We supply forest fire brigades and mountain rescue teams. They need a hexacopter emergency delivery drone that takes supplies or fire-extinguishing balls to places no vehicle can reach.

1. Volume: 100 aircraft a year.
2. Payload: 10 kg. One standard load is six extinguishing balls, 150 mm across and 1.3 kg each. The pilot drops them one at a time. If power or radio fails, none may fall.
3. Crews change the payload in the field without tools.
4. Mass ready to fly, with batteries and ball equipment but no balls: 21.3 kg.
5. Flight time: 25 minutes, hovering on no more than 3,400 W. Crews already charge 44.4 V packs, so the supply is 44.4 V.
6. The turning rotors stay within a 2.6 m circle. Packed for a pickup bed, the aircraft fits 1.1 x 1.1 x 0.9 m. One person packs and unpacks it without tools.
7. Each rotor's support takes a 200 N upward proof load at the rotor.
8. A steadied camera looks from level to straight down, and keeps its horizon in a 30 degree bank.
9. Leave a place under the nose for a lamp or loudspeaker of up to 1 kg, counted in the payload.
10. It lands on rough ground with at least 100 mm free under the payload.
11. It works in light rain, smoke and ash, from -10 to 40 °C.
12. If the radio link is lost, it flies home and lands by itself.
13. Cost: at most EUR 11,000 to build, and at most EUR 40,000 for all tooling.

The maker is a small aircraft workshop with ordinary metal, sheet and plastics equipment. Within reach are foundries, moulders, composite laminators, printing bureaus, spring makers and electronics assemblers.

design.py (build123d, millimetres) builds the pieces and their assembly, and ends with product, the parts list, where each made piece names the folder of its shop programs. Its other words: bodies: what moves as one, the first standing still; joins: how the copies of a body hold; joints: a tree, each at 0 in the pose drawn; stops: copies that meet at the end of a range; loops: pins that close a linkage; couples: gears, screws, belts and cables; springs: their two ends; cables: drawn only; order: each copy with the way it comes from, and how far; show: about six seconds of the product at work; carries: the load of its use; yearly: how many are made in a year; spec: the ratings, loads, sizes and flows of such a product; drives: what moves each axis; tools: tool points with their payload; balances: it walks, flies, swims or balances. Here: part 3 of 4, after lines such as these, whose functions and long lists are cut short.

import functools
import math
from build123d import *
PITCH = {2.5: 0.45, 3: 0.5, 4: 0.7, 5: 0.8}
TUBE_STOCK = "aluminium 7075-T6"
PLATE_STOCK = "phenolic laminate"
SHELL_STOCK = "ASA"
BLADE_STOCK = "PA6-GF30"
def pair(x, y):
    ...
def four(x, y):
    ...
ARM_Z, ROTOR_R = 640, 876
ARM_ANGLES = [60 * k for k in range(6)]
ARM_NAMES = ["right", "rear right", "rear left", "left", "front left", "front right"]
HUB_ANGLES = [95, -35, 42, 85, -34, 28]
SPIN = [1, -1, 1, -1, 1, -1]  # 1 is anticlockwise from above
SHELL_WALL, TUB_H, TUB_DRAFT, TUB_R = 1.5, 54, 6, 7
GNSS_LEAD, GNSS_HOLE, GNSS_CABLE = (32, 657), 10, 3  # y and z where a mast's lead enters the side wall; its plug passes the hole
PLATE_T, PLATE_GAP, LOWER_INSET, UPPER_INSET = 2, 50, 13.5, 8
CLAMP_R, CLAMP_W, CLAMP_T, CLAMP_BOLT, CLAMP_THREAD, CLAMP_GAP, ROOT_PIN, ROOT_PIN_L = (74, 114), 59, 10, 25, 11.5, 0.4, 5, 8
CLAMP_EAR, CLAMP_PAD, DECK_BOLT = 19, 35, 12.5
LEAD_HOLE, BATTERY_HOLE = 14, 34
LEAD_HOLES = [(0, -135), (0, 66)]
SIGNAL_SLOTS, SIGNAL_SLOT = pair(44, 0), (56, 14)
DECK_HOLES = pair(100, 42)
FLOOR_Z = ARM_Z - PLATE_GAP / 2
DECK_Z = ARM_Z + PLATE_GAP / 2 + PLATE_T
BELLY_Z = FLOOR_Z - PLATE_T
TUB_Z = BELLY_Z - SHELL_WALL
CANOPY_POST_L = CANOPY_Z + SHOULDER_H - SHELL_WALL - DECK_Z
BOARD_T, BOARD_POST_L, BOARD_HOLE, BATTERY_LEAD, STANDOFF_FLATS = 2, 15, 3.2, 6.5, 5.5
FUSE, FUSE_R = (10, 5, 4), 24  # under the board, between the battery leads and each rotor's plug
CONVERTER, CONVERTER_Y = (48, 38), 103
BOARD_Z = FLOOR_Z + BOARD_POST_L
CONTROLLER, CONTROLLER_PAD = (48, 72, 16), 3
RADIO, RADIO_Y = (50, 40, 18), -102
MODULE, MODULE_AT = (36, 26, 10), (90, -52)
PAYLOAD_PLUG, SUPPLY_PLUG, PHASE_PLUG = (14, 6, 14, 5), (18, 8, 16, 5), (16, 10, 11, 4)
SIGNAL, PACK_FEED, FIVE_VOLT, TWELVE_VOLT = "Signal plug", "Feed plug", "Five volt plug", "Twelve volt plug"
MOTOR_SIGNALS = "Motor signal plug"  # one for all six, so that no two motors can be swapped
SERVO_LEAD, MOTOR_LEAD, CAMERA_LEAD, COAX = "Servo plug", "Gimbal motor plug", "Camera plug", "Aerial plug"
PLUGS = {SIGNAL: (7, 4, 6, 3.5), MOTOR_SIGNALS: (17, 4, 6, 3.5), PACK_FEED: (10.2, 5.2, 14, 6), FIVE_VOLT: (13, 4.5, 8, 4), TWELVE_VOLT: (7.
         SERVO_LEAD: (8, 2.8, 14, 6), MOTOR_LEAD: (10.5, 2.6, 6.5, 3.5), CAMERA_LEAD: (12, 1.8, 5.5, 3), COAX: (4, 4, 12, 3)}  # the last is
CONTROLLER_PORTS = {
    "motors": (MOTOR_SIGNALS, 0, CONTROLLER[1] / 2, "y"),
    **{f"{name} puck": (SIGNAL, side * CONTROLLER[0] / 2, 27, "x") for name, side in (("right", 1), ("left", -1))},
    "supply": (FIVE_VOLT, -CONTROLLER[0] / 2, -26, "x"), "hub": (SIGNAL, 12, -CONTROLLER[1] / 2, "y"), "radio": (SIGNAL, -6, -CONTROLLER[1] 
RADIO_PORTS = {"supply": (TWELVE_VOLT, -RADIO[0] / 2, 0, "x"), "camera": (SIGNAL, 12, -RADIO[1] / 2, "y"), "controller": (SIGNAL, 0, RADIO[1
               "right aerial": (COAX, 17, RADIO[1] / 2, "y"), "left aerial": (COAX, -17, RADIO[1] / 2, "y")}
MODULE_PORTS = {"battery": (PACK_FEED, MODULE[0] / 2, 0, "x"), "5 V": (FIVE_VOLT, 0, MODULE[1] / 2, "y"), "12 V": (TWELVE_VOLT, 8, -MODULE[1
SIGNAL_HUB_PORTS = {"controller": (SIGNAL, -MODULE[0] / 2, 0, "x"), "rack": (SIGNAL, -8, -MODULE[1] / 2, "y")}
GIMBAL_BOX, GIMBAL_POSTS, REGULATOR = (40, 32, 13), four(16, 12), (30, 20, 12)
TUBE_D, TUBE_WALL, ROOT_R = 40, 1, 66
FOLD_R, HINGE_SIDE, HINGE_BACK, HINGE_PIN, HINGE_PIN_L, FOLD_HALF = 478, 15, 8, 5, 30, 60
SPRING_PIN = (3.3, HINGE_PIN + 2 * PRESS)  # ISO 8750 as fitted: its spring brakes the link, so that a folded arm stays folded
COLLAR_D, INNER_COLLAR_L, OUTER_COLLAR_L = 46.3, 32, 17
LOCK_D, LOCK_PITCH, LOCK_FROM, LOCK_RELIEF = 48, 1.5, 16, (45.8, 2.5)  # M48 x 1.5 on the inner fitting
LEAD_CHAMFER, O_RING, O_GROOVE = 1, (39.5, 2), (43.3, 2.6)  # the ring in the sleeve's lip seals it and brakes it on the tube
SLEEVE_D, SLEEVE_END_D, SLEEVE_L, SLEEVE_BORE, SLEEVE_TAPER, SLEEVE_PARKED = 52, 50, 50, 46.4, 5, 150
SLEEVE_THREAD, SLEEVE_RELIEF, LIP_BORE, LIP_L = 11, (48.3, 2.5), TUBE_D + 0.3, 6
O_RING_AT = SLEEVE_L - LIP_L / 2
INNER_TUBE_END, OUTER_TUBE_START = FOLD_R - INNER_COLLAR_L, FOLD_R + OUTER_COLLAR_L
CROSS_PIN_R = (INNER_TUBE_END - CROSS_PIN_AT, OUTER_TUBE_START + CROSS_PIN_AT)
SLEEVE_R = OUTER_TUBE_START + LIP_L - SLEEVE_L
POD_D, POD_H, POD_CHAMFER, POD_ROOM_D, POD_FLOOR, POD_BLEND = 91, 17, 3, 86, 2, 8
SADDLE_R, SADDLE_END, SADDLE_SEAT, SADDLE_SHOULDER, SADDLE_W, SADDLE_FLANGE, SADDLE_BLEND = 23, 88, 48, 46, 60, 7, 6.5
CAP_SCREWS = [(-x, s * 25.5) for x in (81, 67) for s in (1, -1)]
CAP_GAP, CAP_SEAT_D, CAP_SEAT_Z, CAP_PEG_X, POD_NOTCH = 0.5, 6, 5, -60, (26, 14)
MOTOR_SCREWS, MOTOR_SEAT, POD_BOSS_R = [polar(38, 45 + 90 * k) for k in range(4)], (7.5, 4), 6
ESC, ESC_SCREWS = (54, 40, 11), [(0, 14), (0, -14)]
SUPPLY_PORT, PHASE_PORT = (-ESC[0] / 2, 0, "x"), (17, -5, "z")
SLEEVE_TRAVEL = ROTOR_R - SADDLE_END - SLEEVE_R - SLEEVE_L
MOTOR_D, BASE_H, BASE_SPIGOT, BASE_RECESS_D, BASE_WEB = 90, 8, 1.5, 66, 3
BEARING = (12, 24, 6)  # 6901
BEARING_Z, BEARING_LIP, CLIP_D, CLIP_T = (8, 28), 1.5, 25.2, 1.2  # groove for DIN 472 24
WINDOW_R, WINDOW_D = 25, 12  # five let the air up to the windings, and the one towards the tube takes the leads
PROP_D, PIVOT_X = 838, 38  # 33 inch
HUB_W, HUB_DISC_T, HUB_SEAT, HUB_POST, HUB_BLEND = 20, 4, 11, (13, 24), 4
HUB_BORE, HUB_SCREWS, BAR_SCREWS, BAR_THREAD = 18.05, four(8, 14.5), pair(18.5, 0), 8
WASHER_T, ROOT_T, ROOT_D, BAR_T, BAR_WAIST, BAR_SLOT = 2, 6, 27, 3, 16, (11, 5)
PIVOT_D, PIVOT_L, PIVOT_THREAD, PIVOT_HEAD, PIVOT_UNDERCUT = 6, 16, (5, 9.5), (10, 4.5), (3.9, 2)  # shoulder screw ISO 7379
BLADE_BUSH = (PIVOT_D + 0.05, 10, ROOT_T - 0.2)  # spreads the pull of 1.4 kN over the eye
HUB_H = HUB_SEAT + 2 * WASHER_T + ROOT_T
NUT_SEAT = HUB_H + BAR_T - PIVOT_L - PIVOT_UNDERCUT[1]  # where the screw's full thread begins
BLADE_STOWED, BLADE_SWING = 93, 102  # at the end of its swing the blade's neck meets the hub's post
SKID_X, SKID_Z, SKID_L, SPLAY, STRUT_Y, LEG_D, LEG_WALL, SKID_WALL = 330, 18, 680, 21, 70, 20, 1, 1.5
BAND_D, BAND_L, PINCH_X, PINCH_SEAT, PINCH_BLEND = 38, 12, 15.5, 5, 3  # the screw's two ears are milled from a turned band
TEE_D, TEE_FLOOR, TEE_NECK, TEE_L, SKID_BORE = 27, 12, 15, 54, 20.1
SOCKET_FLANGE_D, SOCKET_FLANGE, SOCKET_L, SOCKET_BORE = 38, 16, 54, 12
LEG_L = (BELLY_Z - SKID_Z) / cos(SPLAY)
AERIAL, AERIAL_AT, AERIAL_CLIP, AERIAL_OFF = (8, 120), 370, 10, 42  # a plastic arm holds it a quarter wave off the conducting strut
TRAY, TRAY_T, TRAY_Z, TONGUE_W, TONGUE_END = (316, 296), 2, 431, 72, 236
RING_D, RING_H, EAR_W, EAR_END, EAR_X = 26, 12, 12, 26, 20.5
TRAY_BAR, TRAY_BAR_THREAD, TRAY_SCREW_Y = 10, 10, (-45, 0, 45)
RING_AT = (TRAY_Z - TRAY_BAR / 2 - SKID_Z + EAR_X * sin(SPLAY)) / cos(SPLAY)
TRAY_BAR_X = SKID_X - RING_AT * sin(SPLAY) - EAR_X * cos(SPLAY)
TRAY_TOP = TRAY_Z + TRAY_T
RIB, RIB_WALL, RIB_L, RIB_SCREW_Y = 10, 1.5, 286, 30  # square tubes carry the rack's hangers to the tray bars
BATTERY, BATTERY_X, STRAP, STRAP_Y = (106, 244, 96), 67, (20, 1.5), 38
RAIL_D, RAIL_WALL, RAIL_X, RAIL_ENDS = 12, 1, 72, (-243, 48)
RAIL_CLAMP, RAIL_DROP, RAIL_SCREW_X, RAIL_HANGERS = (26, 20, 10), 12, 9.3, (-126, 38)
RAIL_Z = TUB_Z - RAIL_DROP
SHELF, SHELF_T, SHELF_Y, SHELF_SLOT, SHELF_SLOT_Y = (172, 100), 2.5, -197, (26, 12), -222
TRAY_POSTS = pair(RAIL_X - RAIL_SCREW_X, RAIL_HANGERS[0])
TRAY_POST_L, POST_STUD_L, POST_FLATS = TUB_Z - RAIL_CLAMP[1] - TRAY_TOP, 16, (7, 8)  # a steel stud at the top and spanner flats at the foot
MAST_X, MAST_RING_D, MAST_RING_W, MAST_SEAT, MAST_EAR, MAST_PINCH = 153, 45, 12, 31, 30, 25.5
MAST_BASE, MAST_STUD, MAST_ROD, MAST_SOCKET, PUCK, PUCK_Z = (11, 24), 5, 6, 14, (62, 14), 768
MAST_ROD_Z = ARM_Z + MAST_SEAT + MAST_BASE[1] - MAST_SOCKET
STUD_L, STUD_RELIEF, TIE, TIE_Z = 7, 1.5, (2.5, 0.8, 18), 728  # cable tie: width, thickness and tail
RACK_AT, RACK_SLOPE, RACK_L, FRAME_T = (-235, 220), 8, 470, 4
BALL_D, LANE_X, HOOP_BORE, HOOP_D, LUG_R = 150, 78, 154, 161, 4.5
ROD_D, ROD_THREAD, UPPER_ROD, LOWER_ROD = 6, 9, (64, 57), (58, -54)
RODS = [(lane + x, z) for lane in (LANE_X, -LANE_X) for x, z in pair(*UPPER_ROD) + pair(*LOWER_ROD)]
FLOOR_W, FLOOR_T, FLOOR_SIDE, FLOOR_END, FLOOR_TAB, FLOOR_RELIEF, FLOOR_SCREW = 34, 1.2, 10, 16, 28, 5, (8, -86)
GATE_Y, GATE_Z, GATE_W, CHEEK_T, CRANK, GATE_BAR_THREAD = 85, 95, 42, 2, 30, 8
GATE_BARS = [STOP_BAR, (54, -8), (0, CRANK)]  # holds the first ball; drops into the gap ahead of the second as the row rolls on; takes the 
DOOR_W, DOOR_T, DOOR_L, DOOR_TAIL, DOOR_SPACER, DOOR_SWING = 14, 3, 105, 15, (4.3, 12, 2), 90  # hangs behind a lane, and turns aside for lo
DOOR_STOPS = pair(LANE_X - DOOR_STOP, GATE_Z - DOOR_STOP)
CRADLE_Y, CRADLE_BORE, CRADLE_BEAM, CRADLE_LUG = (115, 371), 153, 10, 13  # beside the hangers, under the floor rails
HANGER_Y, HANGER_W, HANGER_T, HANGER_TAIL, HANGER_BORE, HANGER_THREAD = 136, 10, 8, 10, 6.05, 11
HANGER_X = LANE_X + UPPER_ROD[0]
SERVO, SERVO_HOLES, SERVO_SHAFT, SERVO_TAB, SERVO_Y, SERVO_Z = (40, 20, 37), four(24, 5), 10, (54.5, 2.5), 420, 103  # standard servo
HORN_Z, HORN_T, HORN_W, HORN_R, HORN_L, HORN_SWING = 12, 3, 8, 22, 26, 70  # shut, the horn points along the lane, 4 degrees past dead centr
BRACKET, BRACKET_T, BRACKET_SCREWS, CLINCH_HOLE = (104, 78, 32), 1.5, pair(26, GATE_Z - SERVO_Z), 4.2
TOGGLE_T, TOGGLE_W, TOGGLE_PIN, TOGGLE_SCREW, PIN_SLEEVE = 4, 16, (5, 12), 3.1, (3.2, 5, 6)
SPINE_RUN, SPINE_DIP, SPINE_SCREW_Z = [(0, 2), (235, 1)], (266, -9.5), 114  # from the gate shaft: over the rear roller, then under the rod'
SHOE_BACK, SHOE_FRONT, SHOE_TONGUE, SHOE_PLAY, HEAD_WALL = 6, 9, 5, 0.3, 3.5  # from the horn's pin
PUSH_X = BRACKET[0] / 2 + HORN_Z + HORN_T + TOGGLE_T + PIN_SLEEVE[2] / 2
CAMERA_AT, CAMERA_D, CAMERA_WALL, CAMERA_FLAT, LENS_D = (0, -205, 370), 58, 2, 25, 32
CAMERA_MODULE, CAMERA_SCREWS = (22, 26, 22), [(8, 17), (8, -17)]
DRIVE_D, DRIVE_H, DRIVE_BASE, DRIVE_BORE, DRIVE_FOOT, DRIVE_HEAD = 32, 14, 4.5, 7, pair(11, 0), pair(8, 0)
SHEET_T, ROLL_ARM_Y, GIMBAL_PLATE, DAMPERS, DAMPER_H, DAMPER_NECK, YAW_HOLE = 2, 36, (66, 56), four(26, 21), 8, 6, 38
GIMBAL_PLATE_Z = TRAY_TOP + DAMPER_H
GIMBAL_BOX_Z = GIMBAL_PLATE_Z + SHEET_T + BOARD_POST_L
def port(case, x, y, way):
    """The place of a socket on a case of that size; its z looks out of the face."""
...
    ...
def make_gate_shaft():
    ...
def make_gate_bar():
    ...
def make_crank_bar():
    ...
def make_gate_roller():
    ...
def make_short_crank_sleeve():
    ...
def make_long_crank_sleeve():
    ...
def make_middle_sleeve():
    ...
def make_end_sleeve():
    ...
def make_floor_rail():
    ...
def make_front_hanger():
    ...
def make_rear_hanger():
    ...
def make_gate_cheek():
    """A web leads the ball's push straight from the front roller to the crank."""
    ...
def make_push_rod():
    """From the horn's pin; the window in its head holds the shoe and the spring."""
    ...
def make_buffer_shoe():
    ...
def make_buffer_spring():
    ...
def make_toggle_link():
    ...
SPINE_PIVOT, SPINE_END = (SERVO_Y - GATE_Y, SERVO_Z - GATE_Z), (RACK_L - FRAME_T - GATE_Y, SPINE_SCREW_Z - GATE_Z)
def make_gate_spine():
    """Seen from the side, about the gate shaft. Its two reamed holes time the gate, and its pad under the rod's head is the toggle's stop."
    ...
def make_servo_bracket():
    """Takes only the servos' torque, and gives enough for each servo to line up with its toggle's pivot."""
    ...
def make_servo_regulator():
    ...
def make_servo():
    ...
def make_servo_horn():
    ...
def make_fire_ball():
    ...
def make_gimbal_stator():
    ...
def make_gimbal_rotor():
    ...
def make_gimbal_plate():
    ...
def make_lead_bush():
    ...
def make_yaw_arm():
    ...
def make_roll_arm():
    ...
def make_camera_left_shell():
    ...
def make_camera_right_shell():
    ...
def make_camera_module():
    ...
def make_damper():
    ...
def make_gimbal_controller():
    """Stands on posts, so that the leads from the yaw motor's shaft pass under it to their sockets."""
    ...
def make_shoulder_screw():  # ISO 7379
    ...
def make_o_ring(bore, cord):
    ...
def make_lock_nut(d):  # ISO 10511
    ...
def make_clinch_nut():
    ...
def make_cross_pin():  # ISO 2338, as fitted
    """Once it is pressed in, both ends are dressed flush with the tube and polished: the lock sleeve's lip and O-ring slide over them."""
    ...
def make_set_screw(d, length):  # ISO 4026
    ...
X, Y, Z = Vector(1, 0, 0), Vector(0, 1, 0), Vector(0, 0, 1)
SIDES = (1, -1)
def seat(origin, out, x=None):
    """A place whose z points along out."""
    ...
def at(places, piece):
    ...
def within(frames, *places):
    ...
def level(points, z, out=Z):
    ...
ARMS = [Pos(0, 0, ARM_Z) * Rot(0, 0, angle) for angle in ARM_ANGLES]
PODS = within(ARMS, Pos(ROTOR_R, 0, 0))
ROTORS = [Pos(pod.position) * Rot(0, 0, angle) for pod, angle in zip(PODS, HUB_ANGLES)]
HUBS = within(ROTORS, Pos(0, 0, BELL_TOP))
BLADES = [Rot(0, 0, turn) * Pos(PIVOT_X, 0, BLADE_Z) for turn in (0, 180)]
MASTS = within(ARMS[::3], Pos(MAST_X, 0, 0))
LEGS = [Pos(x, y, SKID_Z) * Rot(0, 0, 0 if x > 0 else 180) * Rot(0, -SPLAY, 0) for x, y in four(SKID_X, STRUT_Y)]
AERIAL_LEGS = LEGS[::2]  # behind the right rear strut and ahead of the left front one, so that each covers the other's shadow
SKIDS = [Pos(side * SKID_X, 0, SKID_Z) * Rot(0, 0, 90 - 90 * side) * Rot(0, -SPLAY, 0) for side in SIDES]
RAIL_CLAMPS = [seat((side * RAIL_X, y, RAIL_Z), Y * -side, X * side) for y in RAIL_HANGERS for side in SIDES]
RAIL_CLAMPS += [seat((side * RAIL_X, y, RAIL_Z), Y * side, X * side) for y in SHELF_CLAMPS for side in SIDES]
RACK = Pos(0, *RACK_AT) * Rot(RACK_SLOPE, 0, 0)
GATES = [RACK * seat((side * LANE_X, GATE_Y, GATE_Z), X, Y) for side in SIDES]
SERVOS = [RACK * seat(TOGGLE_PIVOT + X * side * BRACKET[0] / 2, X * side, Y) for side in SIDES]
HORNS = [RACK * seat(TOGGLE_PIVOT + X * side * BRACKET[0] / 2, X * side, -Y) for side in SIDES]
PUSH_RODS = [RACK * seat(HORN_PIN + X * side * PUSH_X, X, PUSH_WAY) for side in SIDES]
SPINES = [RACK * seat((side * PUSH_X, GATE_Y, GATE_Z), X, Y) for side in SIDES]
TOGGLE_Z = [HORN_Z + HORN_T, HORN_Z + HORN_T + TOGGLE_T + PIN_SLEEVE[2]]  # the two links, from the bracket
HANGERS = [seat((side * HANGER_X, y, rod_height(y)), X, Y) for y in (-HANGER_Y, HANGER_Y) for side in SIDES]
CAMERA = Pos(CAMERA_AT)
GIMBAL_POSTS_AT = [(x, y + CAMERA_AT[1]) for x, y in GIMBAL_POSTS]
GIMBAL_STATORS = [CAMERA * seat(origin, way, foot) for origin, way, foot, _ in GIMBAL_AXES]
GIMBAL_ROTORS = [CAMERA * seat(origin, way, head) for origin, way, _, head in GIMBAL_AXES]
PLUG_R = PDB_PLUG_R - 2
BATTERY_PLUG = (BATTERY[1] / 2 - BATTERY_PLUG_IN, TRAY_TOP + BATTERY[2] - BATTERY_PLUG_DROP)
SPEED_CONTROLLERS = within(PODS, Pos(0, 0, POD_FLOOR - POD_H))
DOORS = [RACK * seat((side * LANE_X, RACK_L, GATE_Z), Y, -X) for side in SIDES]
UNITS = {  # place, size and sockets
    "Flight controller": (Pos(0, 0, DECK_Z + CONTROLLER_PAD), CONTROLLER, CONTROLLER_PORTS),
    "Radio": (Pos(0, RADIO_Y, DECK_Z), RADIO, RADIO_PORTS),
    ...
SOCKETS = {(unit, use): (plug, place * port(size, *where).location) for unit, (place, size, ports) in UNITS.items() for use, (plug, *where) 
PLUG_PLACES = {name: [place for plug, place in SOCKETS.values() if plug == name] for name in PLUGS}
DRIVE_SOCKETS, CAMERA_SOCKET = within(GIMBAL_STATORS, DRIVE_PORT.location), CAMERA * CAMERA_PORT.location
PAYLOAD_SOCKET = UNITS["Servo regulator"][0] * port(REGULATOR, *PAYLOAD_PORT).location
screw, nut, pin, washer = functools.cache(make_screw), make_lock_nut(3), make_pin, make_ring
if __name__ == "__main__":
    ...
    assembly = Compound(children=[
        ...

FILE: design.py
        *at(within(ARMS, *[seat((r, 0, 0), X, -Y) for r in CLAMP_R]), make_root_saddle()),  # Root saddle
        *at(within(ARMS, *[seat((r, 0, 0), X, Y) for r in CLAMP_R]), make_root_cap()),  # Root cap
        *at(within(ARMS, Pos(CLAMP_R[0], 0, PLATE_GAP / 2 - ROOT_PIN_L)), pin(ROOT_PIN, ROOT_PIN_L)),  # Root pin
        *at(level(CLAMP_BOLTS, BELLY_Z, -Z), screw("button", 4, 12)),  # Saddle screw
        *at(level(CLAMP_BOLTS, ARM_Z + CLAMP_EAR), screw("cap", 4, 30)),  # Clamp bolt
        *at(level(DECK_BOLTS, DECK_Z), screw("button", 4, 8)),  # Deck screw
        *at(level(LEAD_HOLES, TUB_Z), make_grommet(LEAD_HOLE, FLOOR_Z - TUB_Z)),  # Lead grommet
        Pos(0, 0, TUB_Z) * make_battery_grommet(),  # Battery grommet-1
        *at(level(LEAD_HOLES, DECK_Z - PLATE_T), make_grommet(LEAD_HOLE, PLATE_T)),  # Deck grommet
        *at(level(DECK_HOLES, DECK_Z - PLATE_T), make_grommet(GNSS_HOLE, PLATE_T, GNSS_CABLE + 2)),  # Puck grommet
        *at(level(SIGNAL_SLOTS, DECK_Z - PLATE_T), make_slot_edging()),  # Slot edging
        *at([seat(where, -out) for where, out in GNSS_PORTS], make_grommet(GNSS_HOLE, SHELL_WALL, GNSS_CABLE)),  # Mast grommet
        *at(level(BOARD_POSTS, FLOOR_Z) + level(GIMBAL_POSTS_AT, GIMBAL_PLATE_Z + SHEET_T), make_standoff(BOARD_POST_L)),  # Board post
        *at(level(BOARD_POSTS, TUB_Z, -Z), screw("button", 3, 10)),  # Post screw
        *at(level(BOARD_POSTS, BOARD_Z + BOARD_T), screw("button", 3, 8)),  # Board screw
        Pos(0, 0, BOARD_Z) * make_distribution_board(),  # Distribution board-1
        Pos(0, -CONVERTER_Y, BOARD_Z) * Rot(0, 0, 180) * make_camera_converter(),  # Camera converter-1
        Pos(0, CONVERTER_Y, BOARD_Z) * make_rack_converter(),  # Rack converter-1
        *at(within(ARMS, Pos(PLUG_R, 0, BOARD_Z + BOARD_T - ARM_Z)), make_motor_plug()),  # Motor plug
        *at(within(ARMS, Pos(FUSE_R, 0, BOARD_Z - ARM_Z)), make_rotor_fuse()),  # Rotor fuse
        Pos(0, 0, DECK_Z) * make_controller_pad(),  # Controller pad-1
        UNITS["Flight controller"][0] * make_case(CONTROLLER, CONTROLLER_PORTS),  # Flight controller-1
        UNITS["Radio"][0] * make_case(RADIO, RADIO_PORTS, 30),  # Radio-1
        UNITS["Power module"][0] * make_case(MODULE, MODULE_PORTS),  # Power module-1
        UNITS["Signal hub"][0] * make_case(MODULE, SIGNAL_HUB_PORTS),  # Signal hub-1
        *at(PLUG_PLACES[SIGNAL], make_plug(PLUGS[SIGNAL])),  # Signal plug
        *at(PLUG_PLACES[MOTOR_SIGNALS], make_plug(PLUGS[MOTOR_SIGNALS])),  # Motor signal plug
        *at(PLUG_PLACES[PACK_FEED], make_plug(PLUGS[PACK_FEED])),  # Feed plug
        *at(PLUG_PLACES[FIVE_VOLT], make_plug(PLUGS[FIVE_VOLT])),  # Five volt plug

        *at(PLUG_PLACES[TWELVE_VOLT], make_plug(PLUGS[TWELVE_VOLT])),  # Twelve volt plug
        *at(PLUG_PLACES[SERVO_LEAD], make_plug(PLUGS[SERVO_LEAD])),  # Servo plug
        *at(PLUG_PLACES[MOTOR_LEAD] + DRIVE_SOCKETS, make_plug(PLUGS[MOTOR_LEAD])),  # Gimbal motor plug
        *at(PLUG_PLACES[CAMERA_LEAD] + [CAMERA_SOCKET], make_plug(PLUGS[CAMERA_LEAD])),  # Camera plug
        *at(PLUG_PLACES[COAX], make_plug(PLUGS[COAX])),  # Aerial plug
        *at(within(ARMS, Pos(ROOT_R, 0, 0) * Rot(0, 90, 0)), make_inner_tube()),  # Inner tube
        *at(within(ARMS, Pos(FOLD_R, 0, 0) * Rot(0, -90, 0)), make_inner_fitting()),  # Inner fitting
        *at(within(ARMS, Pos(SLEEVE_R + O_RING_AT, 0, 0) * Rot(0, 90, 0)), make_o_ring(*O_RING)),  # O-ring
        *at(within(ARMS, Pos(FOLD_R, HINGE_SIDE, 0)), make_fold_link()),  # Fold link
        *at(within(ARMS, *level([(FOLD_R + s * HINGE_BACK, HINGE_SIDE) for s in (-1, 1)], -HINGE_PIN_L / 2)), make_ring(*SPRING_PIN, HINGE_PIN_L, 0.4)),  # Hinge pin
        *at(within(ARMS, Pos(FOLD_R, 0, 0) * Rot(0, 90, 0)), make_outer_fitting()),  # Outer fitting
        *at(within(ARMS, Pos(OUTER_TUBE_START, 0, 0) * Rot(0, 90, 0)), make_outer_tube()),  # Outer tube
        *at(within(ARMS, *level([(r, 0) for r in CROSS_PIN_R], -TUBE_D / 2)), make_cross_pin()),  # Cross pin
        *at(within(ARMS, Pos(SLEEVE_R, 0, 0) * Rot(0, 90, 0)), make_lock_sleeve()),  # Lock sleeve
        *at(PODS, make_pod()),  # Pod
        *at(PODS, make_pod_cap()),  # Pod cap
        *at(within(PODS, *level(CAP_SCREWS, CAP_SEAT_Z)), screw("cap", 3, 12)),  # Cap screw
        *at(within(PODS, Pos(CAP_PEG_X, 0, SADDLE_R)), screw("button", 3, 5)),  # Cap peg
        *at(SPEED_CONTROLLERS, make_speed_controller()),  # Speed controller
        *at(within(SPEED_CONTROLLERS, port(ESC, *SUPPLY_PORT).location), make_plug(SUPPLY_PLUG)),  # Supply plug
        *at(within(SPEED_CONTROLLERS, port(ESC, *PHASE_PORT).location), make_plug(PHASE_PLUG)),  # Phase plug
        *at(within(PODS, *level(ESC_SCREWS, -POD_H, -Z)), screw("button", 3, 6)),  # Controller screw
        *at(PODS, make_motor_base()),  # Motor base
        *at(within(PODS, *level(MOTOR_SCREWS, MOTOR_SEAT[1] - POD_H, -Z)), screw("cap", 4, 20)),  # Motor screw
        *at(within(PODS, Pos(-WINDOW_R, 0, BASE_H - BASE_WEB)), make_grommet(WINDOW_D, BASE_WEB)),  # Phase grommet
        *at(PODS, make_stator()),  # Stator
        *at(within(PODS, *[Pos(0, 0, z) for z in BEARING_Z]), washer(16.4, *BEARING[1:], 0.3)),  # Bearing outer ring
        *at(within(PODS, *[Pos(0, 0, z) for z in BEARING_Z]), washer(BEARING[0], 15.8, BEARING[2], 0.3)),  # Bearing inner ring
        *at(within(PODS, Pos(0, 0, BEARING_Z[0] + BEARING[2])), make_bearing_spacer()),  # Bearing spacer
        *at(within(PODS, Pos(0, 0, BEARING_Z[0] - CLIP_T)), make_circlip()),  # Circlip
        *at(ROTORS, make_magnet_ring()),  # Magnet ring
        *at(ROTORS, make_bell()),  # Bell
        *at(ROTORS, make_motor_shaft()),  # Motor shaft
        *at(within(ROTORS, Pos(0, 0, BEARING_Z[0] + BEARING[2])), make_shaft_spacer()),  # Shaft spacer
        *at(within(ROTORS, Pos(0, 0, BEARING_Z[0] - 1.2)), washer(5.3, 15, 1.2)),  # Shaft washer
        *at(within(ROTORS, seat((0, 0, BEARING_Z[0] - 1.2), -Z, X)), screw("button", 5, 10)),  # Shaft screw
        *at(HUBS, make_hub()),  # Hub
        *at(within(HUBS, *level(HUB_SCREWS, HUB_DISC_T)), screw("cap", 3, 10)),  # Hub screw
        *at(within(HUBS, Pos(0, 0, HUB_H)), make_hub_bar()),  # Hub bar
        *at(within(HUBS, *level(BAR_SCREWS, HUB_H + BAR_T)), screw("button", 3, 10)),  # Bar screw
        *at(within(HUBS, *level(pair(PIVOT_X, 0), HUB_H + BAR_T)), make_shoulder_screw()),  # Blade bolt
        *at(within(HUBS, *level(pair(PIVOT_X, 0), NUT_SEAT, -Z)), make_lock_nut(5)),  # Blade nut
        *at(within(HUBS, *level(pair(PIVOT_X, 0), HUB_SEAT), *level(pair(PIVOT_X, 0), HUB_H - WASHER_T)), washer(6.4, 18, WASHER_T)),  # Blade washer
        *at(within(ROTORS[::2], *BLADES), make_anticlockwise_blade()),  # Anticlockwise blade
        *at(within(ROTORS[1::2], *BLADES), make_clockwise_blade()),  # Clockwise blade
        *at(within(ROTORS, *within(BLADES, Pos(0, 0, -BLADE_BUSH[2] / 2))), make_ring(*BLADE_BUSH)),  # Blade bush
        *at(within(MASTS, seat((0, 0, 0), X, Y)), make_mast_collar()),  # Mast collar
        *at(within(MASTS, seat((0, EAR_W / 2, -MAST_PINCH), Y)), screw("cap", 3, 12)),  # Mast screw
        *at(within(MASTS, Pos(0, 0, MAST_SEAT)), make_mast_foot()),  # Mast foot
        *at(within(MASTS, Pos(0, 0, MAST_ROD_Z - ARM_Z)), make_mast()),  # Mast
        *at(within(MASTS, Pos(0, 0, PUCK_Z - ARM_Z)), make_puck()),  # GNSS puck
        *at(level(pair(MAST_X, 0), TIE_Z), make_cable_tie()),  # Cable tie
        *at(within(LEGS, Pos(0, 0, LEG_L)), make_leg_socket()),  # Leg socket
        *at(level(SOCKET_BOLTS, FLOOR_Z), screw("button", 4, 8)),  # Socket screw
        *at(within(LEGS, Pos(0, 0, TEE_FLOOR)), make_strut()),  # Strut
        *at(LEGS, make_skid_tee()),  # Skid tee
        *at(within(LEGS, *[seat((PINCH_X, PINCH_SEAT, z), Y) for z in (LEG_L - SOCKET_L + BAND_L / 2, TEE_L - BAND_L / 2)]), screw("cap", 3, 10)),  # Pinch screw
        *at(within(LEGS, Pos(0, 0, TEE_FLOOR)), screw("button", 3, 25)),  # Tee screw
        *at(within(SKIDS, seat((0, -SKID_L / 2, 0), Y, Z)), make_skid()),  # Skid
        *at(within(SKIDS, *[seat((0, way * SKID_L / 2, 0), Y * way) for way in SIDES]), make_foot()),  # Foot
        *at(within(AERIAL_LEGS, Pos(0, 0, AERIAL_AT) * Rot(0, 0, 90)), make_aerial()),  # Aerial
        *at(within(LEGS, Pos(0, 0, RING_AT)), make_tray_collar()),  # Tray collar
        *at([seat((x, y, TRAY_Z - TRAY_BAR / 2), Y * y) for x, y in four(TRAY_BAR_X, STRUT_Y + EAR_W / 2)], screw("cap", 4, 20)),  # Collar screw
        *at(level(pair(TRAY_BAR_X, 0), TRAY_Z - TRAY_BAR / 2), make_tray_bar()),  # Tray bar
        Pos(0, 0, TRAY_Z) * make_tray(),  # Tray-1
        *at(level(TRAY_SCREWS, TRAY_TOP), screw("button", 4, 12)),  # Tray screw
        *at(level(pair(HANGER_X, 0), TRAY_TOP + RIB / 2), make_tray_rib()),  # Tray rib
        *at(level(RIB_SCREWS, TRAY_TOP + RIB), screw("button", 3, 16)),  # Rib screw
        *at(level(RIB_SCREWS, TRAY_Z, -Z), nut),  # Rib nut
        *at(level(TRAY_POSTS, TRAY_TOP), make_tray_post()),  # Tray post
        *at(level(TRAY_POSTS, TRAY_TOP + TRAY_POST_L + POST_STUD_L / 2), make_set_screw(3, POST_STUD_L)),  # Post stud
        *at(level(TRAY_POSTS, TRAY_Z, -Z), screw("button", 3, 10)),  # Tray post screw
        *at(level(pair(BATTERY_X, 0), TRAY_TOP), make_battery()),  # Battery
        *at(level(pair(BATTERY_X, BATTERY_PLUG[0]), BATTERY_PLUG[1]), make_battery_plug()),  # Battery plug
        *at(level(four(BATTERY_X, STRAP_Y), TRAY_Z + (TRAY_T + BATTERY[2]) / 2), make_strap()),  # Battery strap
        *at(RAIL_CLAMPS, make_rail_clamp()),  # Rail clamp
        *at(within(RAIL_CLAMPS, seat((RAIL_SCREW_X, RAIL_DROP - RAIL_CLAMP[1], 0), -Y)), screw("cap", 3, 14)),  # Rail pinch screw
        *at(level(RAIL_BOLTS, FLOOR_Z), screw("button", 3, 8)),  # Rail clamp screw
        *at(level([(x, y + SHELF_Y) for x, y in SHELF_HOLES], RAIL_Z - RAIL_DROP - SHELF_T, -Z), screw("button", 3, 8)),  # Accessory screw
        *at([seat((side * RAIL_X, RAIL_ENDS[0], RAIL_Z), Y) for side in SIDES], make_rail()),  # Rail
        Pos(0, SHELF_Y, RAIL_Z - RAIL_DROP - SHELF_T) * make_accessory_plate(),  # Accessory plate-1
        RACK * seat((0, FRAME_T, 0), -Y, X) * make_front_hoop(),  # Front hoop-1
        RACK * seat((0, RACK_L, 0), -Y, X) * make_rear_frame(),  # Rear frame-1
        *at(DOORS, washer(*DOOR_SPACER)),  # Door spacer
        *at(within(DOORS, Pos(0, 0, DOOR_SPACER[2])), make_lane_door()),  # Lane door
        *at(within(DOORS, Pos(0, 0, DOOR_SPACER[2] + DOOR_T)), washer(4.3, 9, 0.5)),  # Door spring
        *at(within(DOORS, Pos(0, 0, DOOR_SPACER[2] + DOOR_T + 0.5)), screw("button", 4, 16)),  # Door screw
        *at(within(DOORS, seat((0, 0, -FRAME_T), -Z)), make_lock_nut(4)),  # Door nut
        *at([RACK * seat((x, RACK_L, z), Y) for x, z in DOOR_STOPS], screw("cap", 4, 6)),  # Door stop
        *at([RACK * seat((0, y + FRAME_T, 0), -Y, X) for y in CRADLE_Y], make_cradle()),  # Cradle
        *at([RACK * seat((x, FRAME_T, z), Y) for x, z in RODS], make_lane_rod()),  # Lane rod
        *at([RACK * seat((x, y, z), way) for y, way in ((0, -Y), (RACK_L, Y)) for x, z in RODS + FLOOR_SCREWS], screw("button", 3, 10)),  # Rack screw
        *at([RACK * Pos(side * LANE_X, RACK_L / 2, -BALL_D / 2) for side in SIDES], make_floor_rail()),  # Floor rail
        *at([RACK * seat((x, RACK_L / 2 - s * (LANE_L / 2 - FLOOR_T), z), Y * s) for s in SIDES for x, z in FLOOR_SCREWS], nut),  # Floor nut
        *at(HANGERS[:2], make_front_hanger()),  # Front hanger
        *at(HANGERS[2:], make_rear_hanger()),  # Rear hanger
        *at(within(HANGERS, seat((0, -6 - ROD_D / 2 - 0.18, 0), -Y)), make_set_screw(3, 6)),  # Hanger set screw
        *at(level(four(HANGER_X, HANGER_Y), TRAY_TOP + RIB), screw("thumb", 4, 20)),  # Thumb screw
        RACK * seat((-GATE_SHAFT_L / 2, GATE_Y, GATE_Z), X) * make_gate_shaft(),  # Gate shaft-1
        *at([RACK * seat((s * (HANGER_X + HANGER_T / 2), GATE_Y, GATE_Z), X * s) for s in SIDES], screw("button", 3, 16)),  # Gate shaft screw
        RACK * seat((-SHAFT_SLEEVES[0] / 2, GATE_Y, GATE_Z), X) * make_middle_sleeve(),  # Middle sleeve-1
        *at([RACK * seat((s * GATE_SHAFT_L / 2, GATE_Y, GATE_Z), X * -s) for s in SIDES], make_end_sleeve()),  # End sleeve
        *at(within(GATES, Pos(0, 0, -GATE_W / 2), Pos(0, 0, GATE_BAR_L / 2)), make_gate_cheek()),  # Gate cheek
        *at(within(GATES, *level(GATE_BARS[:2], -GATE_BAR_L / 2)), make_gate_bar()),  # Gate bar
        *at(within(GATES, *level(GATE_BARS[2:], -GATE_BAR_L / 2)), make_crank_bar()),  # Crank bar
        *at(within(GATES, *level(GATE_BARS[:2], -ROLLER_L / 2)), make_gate_roller()),  # Gate roller
        *at([RACK * seat((s * (LANE_X - GATE_BAR_L / 2), GATE_Y, GATE_Z + z), X * s) for s in SIDES for z in (0, CRANK)], make_short_crank_sleeve()),  # Short crank sleeve
        *at([RACK * seat((s * (LANE_X + GATE_BAR_L / 2), GATE_Y, GATE_Z + z), X * -s) for s in SIDES for z in (0, CRANK)], make_long_crank_sleeve()),  # Long crank sleeve
        *at(within(GATES, *level(GATE_BARS, -GATE_W / 2, -Z), *level(GATE_BARS, GATE_W / 2)), screw("button", 3, 8)),  # Gate screw
        *at(PUSH_RODS, make_push_rod()),  # Push rod
        *at(PUSH_RODS, make_buffer_shoe()),  # Buffer shoe
        *at(within(PUSH_RODS, seat((-SHOE_FRONT, 0, 0), -X)), make_buffer_spring()),  # Buffer spring
        *at(SPINES, make_gate_spine()),  # Gate spine
        *at(within(SPINES, Pos(*SPINE_PIVOT, -TOGGLE_PIN[1] / 2)), pin(*TOGGLE_PIN)),  # Toggle pin
        *at([RACK * seat((s * PUSH_X, RACK_L, SPINE_SCREW_Z), Y) for s in SIDES], screw("button", 3, 10)),  # Spine screw
        *at(within(HORNS, *[Pos(0, 0, z) for z in TOGGLE_Z]), make_toggle_link()),  # Toggle link
        RACK * Pos(0, RACK_L - FRAME_T, SERVO_Z) * make_servo_bracket(),  # Servo bracket-1
        *at([RACK * seat((x, RACK_L, GATE_Z), Y) for x, _ in BRACKET_SCREWS], screw("button", 3, 10)),  # Bracket screw
        *at([RACK * seat((x, RACK_L - FRAME_T - BRACKET_T, GATE_Z), -Y) for x, _ in BRACKET_SCREWS], nut),  # Bracket nut
        UNITS["Servo regulator"][0] * make_servo_regulator(),  # Servo regulator-1
        PAYLOAD_SOCKET * make_plug(PAYLOAD_PLUG),  # Payload plug-1
        *at(SERVOS, make_servo()),  # Servo
        *at(HORNS, make_servo_horn()),  # Servo horn
        *at(within(SERVOS, *level([(x + SERVO_SHAFT, y) for x, y in SERVO_HOLES], SERVO_TAB[1])), screw("button", 3, 6)),  # Servo screw
        *at(within(SERVOS, *level([(x + SERVO_SHAFT, y) for x, y in SERVO_HOLES], -BRACKET_T, -Z)), make_clinch_nut()),  # Servo nut
        *at(within(HORNS, Pos(HORN_R, 0, TOGGLE_Z[0] + TOGGLE_T)), washer(*PIN_SLEEVE)),  # Horn sleeve
        *at(within(HORNS, Pos(HORN_R, 0, TOGGLE_Z[1] + TOGGLE_T)), screw("button", 3, 25)),  # Horn screw
        *at(within(HORNS, seat((HORN_R, 0, HORN_Z), -Z)), nut),  # Horn nut
        *at([RACK * Pos(side * LANE_X, GATE_Y + row * BALL_D, 0) for row in range(3) for side in SIDES], make_fire_ball()),  # Fire ball
        *at(level(TRAY_HOLES[DAMPER_NECK], TRAY_TOP), make_damper()),  # Damper
        Pos(0, CAMERA_AT[1], GIMBAL_PLATE_Z) * make_gimbal_plate(),  # Gimbal plate-1
        *at(within(GIMBAL_STATORS, seat((0, 0, 0), -Z)) + within(GIMBAL_ROTORS[:2], Pos(0, 0, DRIVE_H)), make_lead_bush()),  # Lead bush
        UNITS["Gimbal controller"][0] * make_gimbal_controller(),  # Gimbal controller-1
        *at(level(GIMBAL_POSTS_AT, GIMBAL_PLATE_Z, -Z), screw("button", 3, 8)),  # Gimbal post screw
        *at(level(GIMBAL_POSTS_AT, GIMBAL_BOX_Z + GIMBAL_BOX[2]), screw("button", 3, 20)),  # Gimbal case screw
        *at(GIMBAL_STATORS, make_gimbal_stator()),  # Gimbal stator
        *at(GIMBAL_ROTORS, make_gimbal_rotor()),  # Gimbal rotor
        *at(within(GIMBAL_STATORS, *level(DRIVE_FOOT, -SHEET_T, -Z)), screw("button", 2.5, 5)),  # Stator screw
        *at(within(GIMBAL_ROTORS, *level(DRIVE_HEAD, DRIVE_H + SHEET_T)), screw("button", 2.5, 5)),  # Rotor screw
        CAMERA * make_yaw_arm(),  # Yaw arm-1
        CAMERA * make_roll_arm(),  # Roll arm-1
        CAMERA * make_camera_left_shell(),  # Camera left shell-1
        CAMERA * make_camera_right_shell(),  # Camera right shell-1
        CAMERA * make_camera_module(),  # Camera module-1
        *at([CAMERA * seat((3, y, z), X) for y, z in CAMERA_SCREWS], screw("pan", 2.2, 9.5)),  # Camera screw
    ])


# The product
def copies(name, count, group=0):
    """The names of count copies of a piece; group counts such sets from 0."""
    return [f"{name}-{group * count + k + 1}" for k in range(count)]


def one(name, k=0):
    return f"{name}-{k + 1}"


def point(place, *p):
    return list((place * Pos(*p)).position)


def heading(place, way):
    return list((place * Pos(way)).position - place.position)


def put(names, way=None, travel=30, **more):
    return {"put": [names] if isinstance(names, str) else names, **({"from": list(way), "travel": travel} if way else {}), **more}


def group(name, *steps):
    return {"group": name, "steps": list(steps)}


def thread(male, d, pitch, start, end):
    return {"male": male, "d": d, "pitch": pitch, "from": list(start), "to": list(end)}


def made(name, material, finish, **more):
    return {name: {"folder": name.lower().replace(" ", "_"), "material": material, "finish": finish, **more}}


def bought(name, what, finish, material, grams, **more):
    return {name: {"bought": what, "finish": finish, "material": material, "grams": grams, **more}}


def standard(finish, table):
    return {name: {"bought": size, "finish": finish} for size, names in table.items() for name in names}


ALLOY, STRONG, SHEET, STAINLESS = "aluminium 6061-T6", "aluminium 7075-T6", "aluminium 5052-H32", "stainless steel 303"
ANODISED, RED, GRAPHITE = "#17181b anodised aluminium", "#b01824 anodised aluminium", "#26292f anodised aluminium"
MOTOR = "frameless outrunner motor 8220, 100 rpm/V, 36 slots, 42 magnets, 50 V 45 A"
GIMBAL_MOTOR = "hollow-shaft gimbal motor 2806 with a 7 mm bore, bearings, magnetic encoder and six-way socket, 12 V, 2 ohm, 0.05 N m at 1 A, 2 A peak"
SERVO_UNIT = "metal-geared servo 40 x 20, 7.4 V 2.5 A, 2 N m, with 25-tooth horn"
PIECES = {}
for piece_name in ("Root saddle", "Root cap", "Spacer", "Pod", "Pod cap", "Motor base", "Bell", "Mast collar", "Leg socket", "Skid tee", "Tray collar", "Tray bar",
                   "Tray post", "Tray rib", "Rail clamp", "Front hanger", "Rear hanger"):
    PIECES |= made(piece_name, ALLOY, ANODISED)
for piece_name in ("Outer fitting", "Fold link", "Hub", "Hub bar", "Front hoop", "Rear frame", "Lane rod", "Lane door", "Cradle", "Gate spine", "Toggle link", "Buffer shoe"):
    PIECES |= made(piece_name, STRONG, ANODISED)
for piece_name in ("Lower plate", "Upper plate", "Inner tube", "Outer tube", "Strut", "Skid", "Rail", "Mast", "Tray", "Push rod"):
    PIECES |= made(piece_name, TUBE_STOCK, GRAPHITE)
for piece_name in ("Floor rail", "Servo bracket", "Gimbal plate", "Yaw arm", "Roll arm"):
    PIECES |= made(piece_name, SHEET, ANODISED)
for piece_names, stock, look in (
        (("Lower shell", "Canopy"), SHELL_STOCK, "#2e333c plastic"), (("Arm seal", "Front seal"), "rubber EPDM", "black rubber"),
        (("Anticlockwise blade", "Clockwise blade"), BLADE_STOCK, "#383c45 plastic"), (("Gate cheek", "Gate bar"), ALLOY, RED),
        (("Bearing spacer", "Shaft spacer"), ALLOY, "aluminium"), (("Accessory plate",), PLATE_STOCK, "#26292f plastic"),
        (("Middle sleeve", "End sleeve", "Short crank sleeve", "Long crank sleeve"), "acetal (POM)", "black plastic"), (("Gate roller",), "acetal (POM)", "#b01824 plastic"),
        (("Camera left shell", "Camera right shell"), "PA12", "white plastic"), (("Motor shaft", "Gate shaft", "Crank bar"), STAINLESS, "stainless steel"),
        (("Distribution board", "Camera converter", "Rack converter"), "FR4", "green plastic"), (("Canopy gasket",), "foam", "black rubber"),
        (("Buffer spring",), "spring steel", "zinc steel")):
    for piece_name in piece_names:
        PIECES |= made(piece_name, stock, look)
PIECES |= {
    **made("Inner fitting", STRONG, ANODISED, threads=[thread(True, LOCK_D, LOCK_PITCH, (0, 0, LOCK_FROM), (0, 0, INNER_COLLAR_L))]),
    **made("Lock sleeve", ALLOY, ANODISED, threads=[thread(False, LOCK_D, LOCK_PITCH, (0, 0, 0), (0, 0, SLEEVE_THREAD))]),
    **made("Mast foot", ALLOY, ANODISED, threads=[thread(True, MAST_STUD, PITCH[MAST_STUD], (0, 0, -STUD_L), (0, 0, -STUD_RELIEF))]),
    **bought("Stator", MOTOR, "copper", "copper", 290),
    **bought("Magnet ring", MOTOR, "#17181b paint", "steel", 140),
    **bought("Speed controller", "potted speed controller 80 A, 12S, sensorless", "black plastic", "aluminium", 85,
             threads=[thread(False, 3, PITCH[3], (x, y, 0), (x, y, 6)) for x, y in ESC_SCREWS]),
    **bought("Supply plug", "keyed plug, two poles 60 A and two signal pins", "yellow plastic", "PA6", 5),
    **bought("Phase plug", "keyed right-angled plug, three poles 60 A", "yellow plastic", "PA6", 5),
    **bought(SIGNAL, "keyed latching plug JST GH, 1.25 mm pitch, 1 A a contact", "white plastic", "PA6", 0.2),
    **bought(MOTOR_SIGNALS, "keyed latching plug JST GH, twelve ways at 1.25 mm pitch, 1 A a contact", "white plastic", "PA6", 0.5),
    **bought(PACK_FEED, "keyed plug XT30, two poles 15 A 500 V", "yellow plastic", "PA6", 1),
    **bought(FIVE_VOLT, "keyed latching plug, six ways at 2 mm pitch, 3 A a contact", "white plastic", "PA6", 0.6),
    **bought(TWELVE_VOLT, "keyed latching plug JST VH, two poles 10 A", "white plastic", "PA6", 0.8),
    **bought(SERVO_LEAD, "keyed servo plug, three ways at 2.54 mm pitch, 3 A a contact", "black plastic", "PA6", 0.5),
    **bought(MOTOR_LEAD, "keyed latching plug with removable crimp contacts, six ways at 1.5 mm pitch, 3 A a contact", "black plastic", "PA6", 0.3),
    **bought(CAMERA_LEAD, "keyed latching micro-coaxial plug, 20 ways at 0.4 mm pitch", "black plastic", "PA6", 0.2),
    **bought(COAX, "coaxial plug MMCX, 50 ohm, 6 GHz, crimped on RG316", "brass", "brass", 0.8),
    **bought("Payload plug", "keyed latching plug, two poles 5 A and three signal pins", "black plastic", "PA6", 2),
    **bought("Hinge pin", "coiled spring pin ISO 8750 5 x 30", "stainless steel", "stainless steel", 2.7),
    **bought("Blade bush", "bronze bush 6 x 10 x 6", "brass", "phosphor bronze", 2.6),
    **bought("Circlip", "circlip DIN 472 24 x 1.2", "stainless steel", "spring steel", 1.4, flexible=True),
    **bought("Shaft washer", "washer ISO 7093 5.3 x 15 x 1.2", "stainless steel", "stainless steel", 1.4),
    **bought("Blade washer", "nylon washer 6.4 x 18 x 2", "black plastic", "PA6", 0.5),

    **bought("Blade bolt", "shoulder screw ISO 7379 6 x 16, M5", "blackened steel", "steel", 7.2,
             threads=[thread(True, 5, PITCH[5], (0, 0, -PIVOT_L - PIVOT_UNDERCUT[1]), (0, 0, -PIVOT_L - PIVOT_THREAD[1]))]),
    **bought("Canopy post", "hexagon standoff M3 x 12, male and female", "aluminium", "aluminium", 0.8,
             threads=[thread(True, 3, PITCH[3], (0, 0, 0), (0, 0, -8)), thread(False, 3, PITCH[3], (0, 0, CANOPY_POST_L), (0, 0, CANOPY_POST_L - 7))]),
    **bought("Board post", "nylon hexagon standoff M3 x 15", "black plastic", "PA6", 0.3, threads=[thread(False, 3, PITCH[3], (0, 0, 0), (0, 0, BOARD_POST_L))]),
    **bought("Lead grommet", "grommet for a 14 mm hole", "black rubber", "rubber", 0.5),
    **bought("Phase grommet", "grommet for a 12 mm hole", "black rubber", "rubber", 0.4),
    **bought("Mast grommet", "slit grommet for a 10 mm hole and a 3 mm lead", "black rubber", "rubber", 0.4),
    **bought("Deck grommet", "grommet for a 14 mm hole in 2 mm sheet", "black rubber", "rubber", 0.4),
    **bought("Puck grommet", "slit grommet for a 10 mm hole in 2 mm sheet", "black rubber", "rubber", 0.3),
    **bought("Slot edging", "edge strip for 2 mm sheet, 128 mm", "black rubber", "rubber", 1.2),
    **bought("Cable tie", "nylon cable tie 2.5 mm", "black plastic", "PA6", 0.2),
    **bought("Warning label", "engraved adhesive label 70 x 24 mm: pull both battery plugs", "yellow plastic", "ABS", 1.4),
    **bought("Battery grommet", "membrane grommet for a 34 mm hole, pierced for four leads", "black rubber", "rubber", 4.5),
    **bought("Lead bush", "nylon cable bush for an 8 mm hole", "black plastic", "PA6", 0.1),
    **bought("Motor plug", "XT60PW socket with XT60 plug, 60 A", "yellow plastic", "PA6", 8),
    **bought("Rotor fuse", "surface-mounted fuse 50 A, 75 V DC", "white plastic", "FR4", 1),
    **bought("Controller pad", "self-adhesive damping pad 40 x 64 x 3", "black rubber", "foam", 2),
    **bought("Flight controller", "flight controller with gyroscopes, accelerometers, barometer and return-home failsafe, 5 V 5 W", "dark grey paint", "aluminium", 90),
    **bought("Power module", "power module 50 V to 5 V 3 A and, separately, 12 V 2 A, with fuses and voltage sensing", "black plastic", "aluminium", 35),
    **bought("Signal hub", "CAN and PWM signal hub, 5 V", "black plastic", "ABS", 15),
    **bought("Radio", "control and video radio with fan, 12 V 8 W", "dark grey paint", "aluminium", 70),
    **bought("Aerial", "2.4 GHz dipole aerial, 50 ohm, with stand-off clip for 20 mm tube", "black plastic", "ABS", 12),
    **bought("GNSS puck", "GNSS and compass puck 62 mm, 5 V 0.5 W", "white plastic", "ABS", 40),
    **bought("Foot", "rubber end cap 36 mm for 20 mm tube", "black rubber", "rubber", 22),
    **bought("Battery", "semi-solid lithium pack 12S 44.4 V 20 Ah 10C with protection board, fuse and thermistor", "#121214 plastic", "ABS", 3300),
    **bought("Battery plug", "keyed anti-spark battery plug, two poles 150 A", "black plastic", "PA6", 20),
    **bought("Battery strap", "hook-and-loop battery strap 20 mm", "black fabric", "fabric", 8),
    **bought("Thumb screw", "knurled thumb screw DIN 464 M4 x 20 with nylon locking patch", "blackened steel", "steel", 9,
             threads=[thread(True, 4, PITCH[4], (0, 0, 0), (0, 0, -20))]),
    **bought("Servo", SERVO_UNIT, "black plastic", "aluminium", 62),
    **bought("Servo horn", SERVO_UNIT, RED, "aluminium", 4, threads=[thread(False, 3, PITCH[3], (HORN_R, 0, HORN_Z), (HORN_R, 0, HORN_Z + HORN_T))]),
    **bought("Horn sleeve", "ground spacer sleeve 3.2 x 5 x 6", "stainless steel", "stainless steel", 0.55),
    **bought("Door spacer", "nylon washer 4.3 x 12 x 2", "black plastic", "PA6", 0.2),
    **bought("Servo regulator", "servo regulator 24 V to 7.4 V 5 A with two PWM channels", "black plastic", "ABS", 15),
    **bought("Fire ball", "fire extinguishing ball 150 mm", "#e8401c plastic", "PS", 1300, prop=True),
    **bought("Damper", "gimbal damping ball 12 mm", "light grey rubber", "silicone", 1),
    **bought("Gimbal controller", "three-axis gimbal controller with three 2 A motor drivers, 12 V 3 A", "black plastic", "ABS", 20),
    **bought("Gimbal stator", GIMBAL_MOTOR, ANODISED, "aluminium", 24, threads=[thread(False, 2.5, PITCH[2.5], (x, y, 0), (x, y, 4)) for x, y in DRIVE_FOOT]),
    **bought("Gimbal rotor", GIMBAL_MOTOR, ANODISED, "aluminium", 16,
             threads=[thread(False, 2.5, PITCH[2.5], (x, y, DRIVE_H), (x, y, DRIVE_H - 3.8)) for x, y in DRIVE_HEAD]),
    **bought("Camera module", "12 megapixel zoom camera module with lens and attitude sensor, 5 V 2 W", "black plastic", "ABS", 45),
    # Screws that go into a metal thread are set with threadlocker, which "joins" leaves out
    **standard("blackened steel", {
        "ISO7380 M3x5": ["Cap peg"], "ISO7380 M3x6": ["Canopy screw", "Servo screw", "Controller screw"], "ISO7380 M3x8": ["Gate screw", "Rail clamp screw", "Accessory screw", "Board screw", "Gimbal post screw"],
        "ISO7380 M3x10": ["Spacer screw", "Post screw", "Bar screw", "Tray post screw", "Rack screw", "Bracket screw", "Spine screw"],
        "ISO7380 M3x20": ["Gimbal case screw"], "ISO7380 M3x16": ["Gate shaft screw", "Rib screw"], "ISO7380 M3x25": ["Tee screw", "Horn screw"], "ISO4762 M3x14": ["Rail pinch screw"],
        "ISO7380 M4x16": ["Door screw"], "ISO7380 M4x12": ["Tray screw", "Saddle screw"], "ISO7380 M5x10": ["Shaft screw"],
        "ISO7380 M2.5x5": ["Stator screw", "Rotor screw"], "ISO4762 M4x20": ["Collar screw", "Motor screw"],
        "ISO4762 M4x30": ["Clamp bolt"], "ISO7380 M4x8": ["Deck screw", "Socket screw"], "ISO4762 M4x6": ["Door stop"],
        "ISO4026 M3x6": ["Hanger set screw"], "ISO4026 M3x16": ["Post stud"], "DIN137 M4": ["Door spring"]}),
    **standard("stainless steel", {
        "ISO4762 M3x10": ["Hub screw", "Pinch screw"], "ISO4762 M3x12": ["Cap screw", "Mast screw"], "TAPPING 2.2x9.5": ["Camera screw"],
        "ISO10511 M3": ["Floor nut", "Bracket nut", "Horn nut", "Rib nut"], "ISO10511 M4": ["Door nut"], "ISO7040 M5": ["Blade nut"], "CLINCH M3": ["Servo nut"],
        "ISO2338 3x40": ["Cross pin"], "ISO2338 5x8": ["Root pin"], "ISO2338 5x12": ["Toggle pin"], "BEARING 6901": ["Bearing outer ring", "Bearing inner ring"]}),
    **standard("black rubber", {"ORING 39.5x2": ["O-ring"]}),
    **standard("black plastic", {"NYLON M3": ["Sealing washer"]}),
}

BODIES, JOINS, JOINTS, STOPS, LOOPS, COUPLES, SPRINGS, DRIVES, CABLES = {"frame": []}, [], [], [], [], [], [], [], []
ARM_STEPS, CAP_STEPS, PROPELLER_STEPS = [], [], []
WORLD, POLES, OUTLET_PIN = Location(), ((1, "red"), (-1, "black")), 1.25
UNSCREWED, LOCK_RANGE = 360 * SLEEVE_PARKED / LOCK_PITCH, 360 * SLEEVE_TRAVEL / LOCK_PITCH  # off its thread after seven turns, the sleeve slides freely
STOWED = [{f"{name} rotor": spin * (angle + 90 - hub) % 360, f"{name} blade 1": BLADE_STOWED, f"{name} blade 2": -BLADE_STOWED}  # both blades lie back along their arm
          for name, spin, angle, hub in zip(ARM_NAMES, SPIN, ARM_ANGLES, HUB_ANGLES)]


def hinge(name, on, moves, where, axis, span=None, **more):
    JOINTS.append({"name": name, "type": "hinge", "on": on, "moves": moves, "at": list(where), "axis": list(axis), **({"range": span} if span else {}), **more})


def lead(d, colour, *through):
    CABLES.append({"d": d, "finish": f"{colour} rubber", "through": [[body, list(where), list(way)] for body, where, way in through]})


def run(body, place, *points):
    """Points of a cable, each (x, y, z) and a direction, in a place's own coordinates."""
    return [(body, point(place, *p), heading(place, way)) for p, way in points]


def plug_back(place, plug, way, across=0):
    """Where a cable leaves a plug (way 1) or enters it (-1)."""
    return point(place, across, 0, plug[2] - plug[3]), Vector(heading(place, Z * way))


def out_of(unit, use, across=0):
    plug, place = SOCKETS[unit, use]
    return plug_back(place, PLUGS[plug], 1, across)


def into(unit, use, across=0):
    where, way = out_of(unit, use, across)
    return where, -way


PLUG_COPIES = {key: one(plug, [other for other in SOCKETS if SOCKETS[other][0] == plug].index(key)) for key, (plug, _) in SOCKETS.items()}
DRIVE_PLUGS, CAMERA_PLUG = copies(MOTOR_LEAD, 3, 1), one(CAMERA_LEAD, 1)
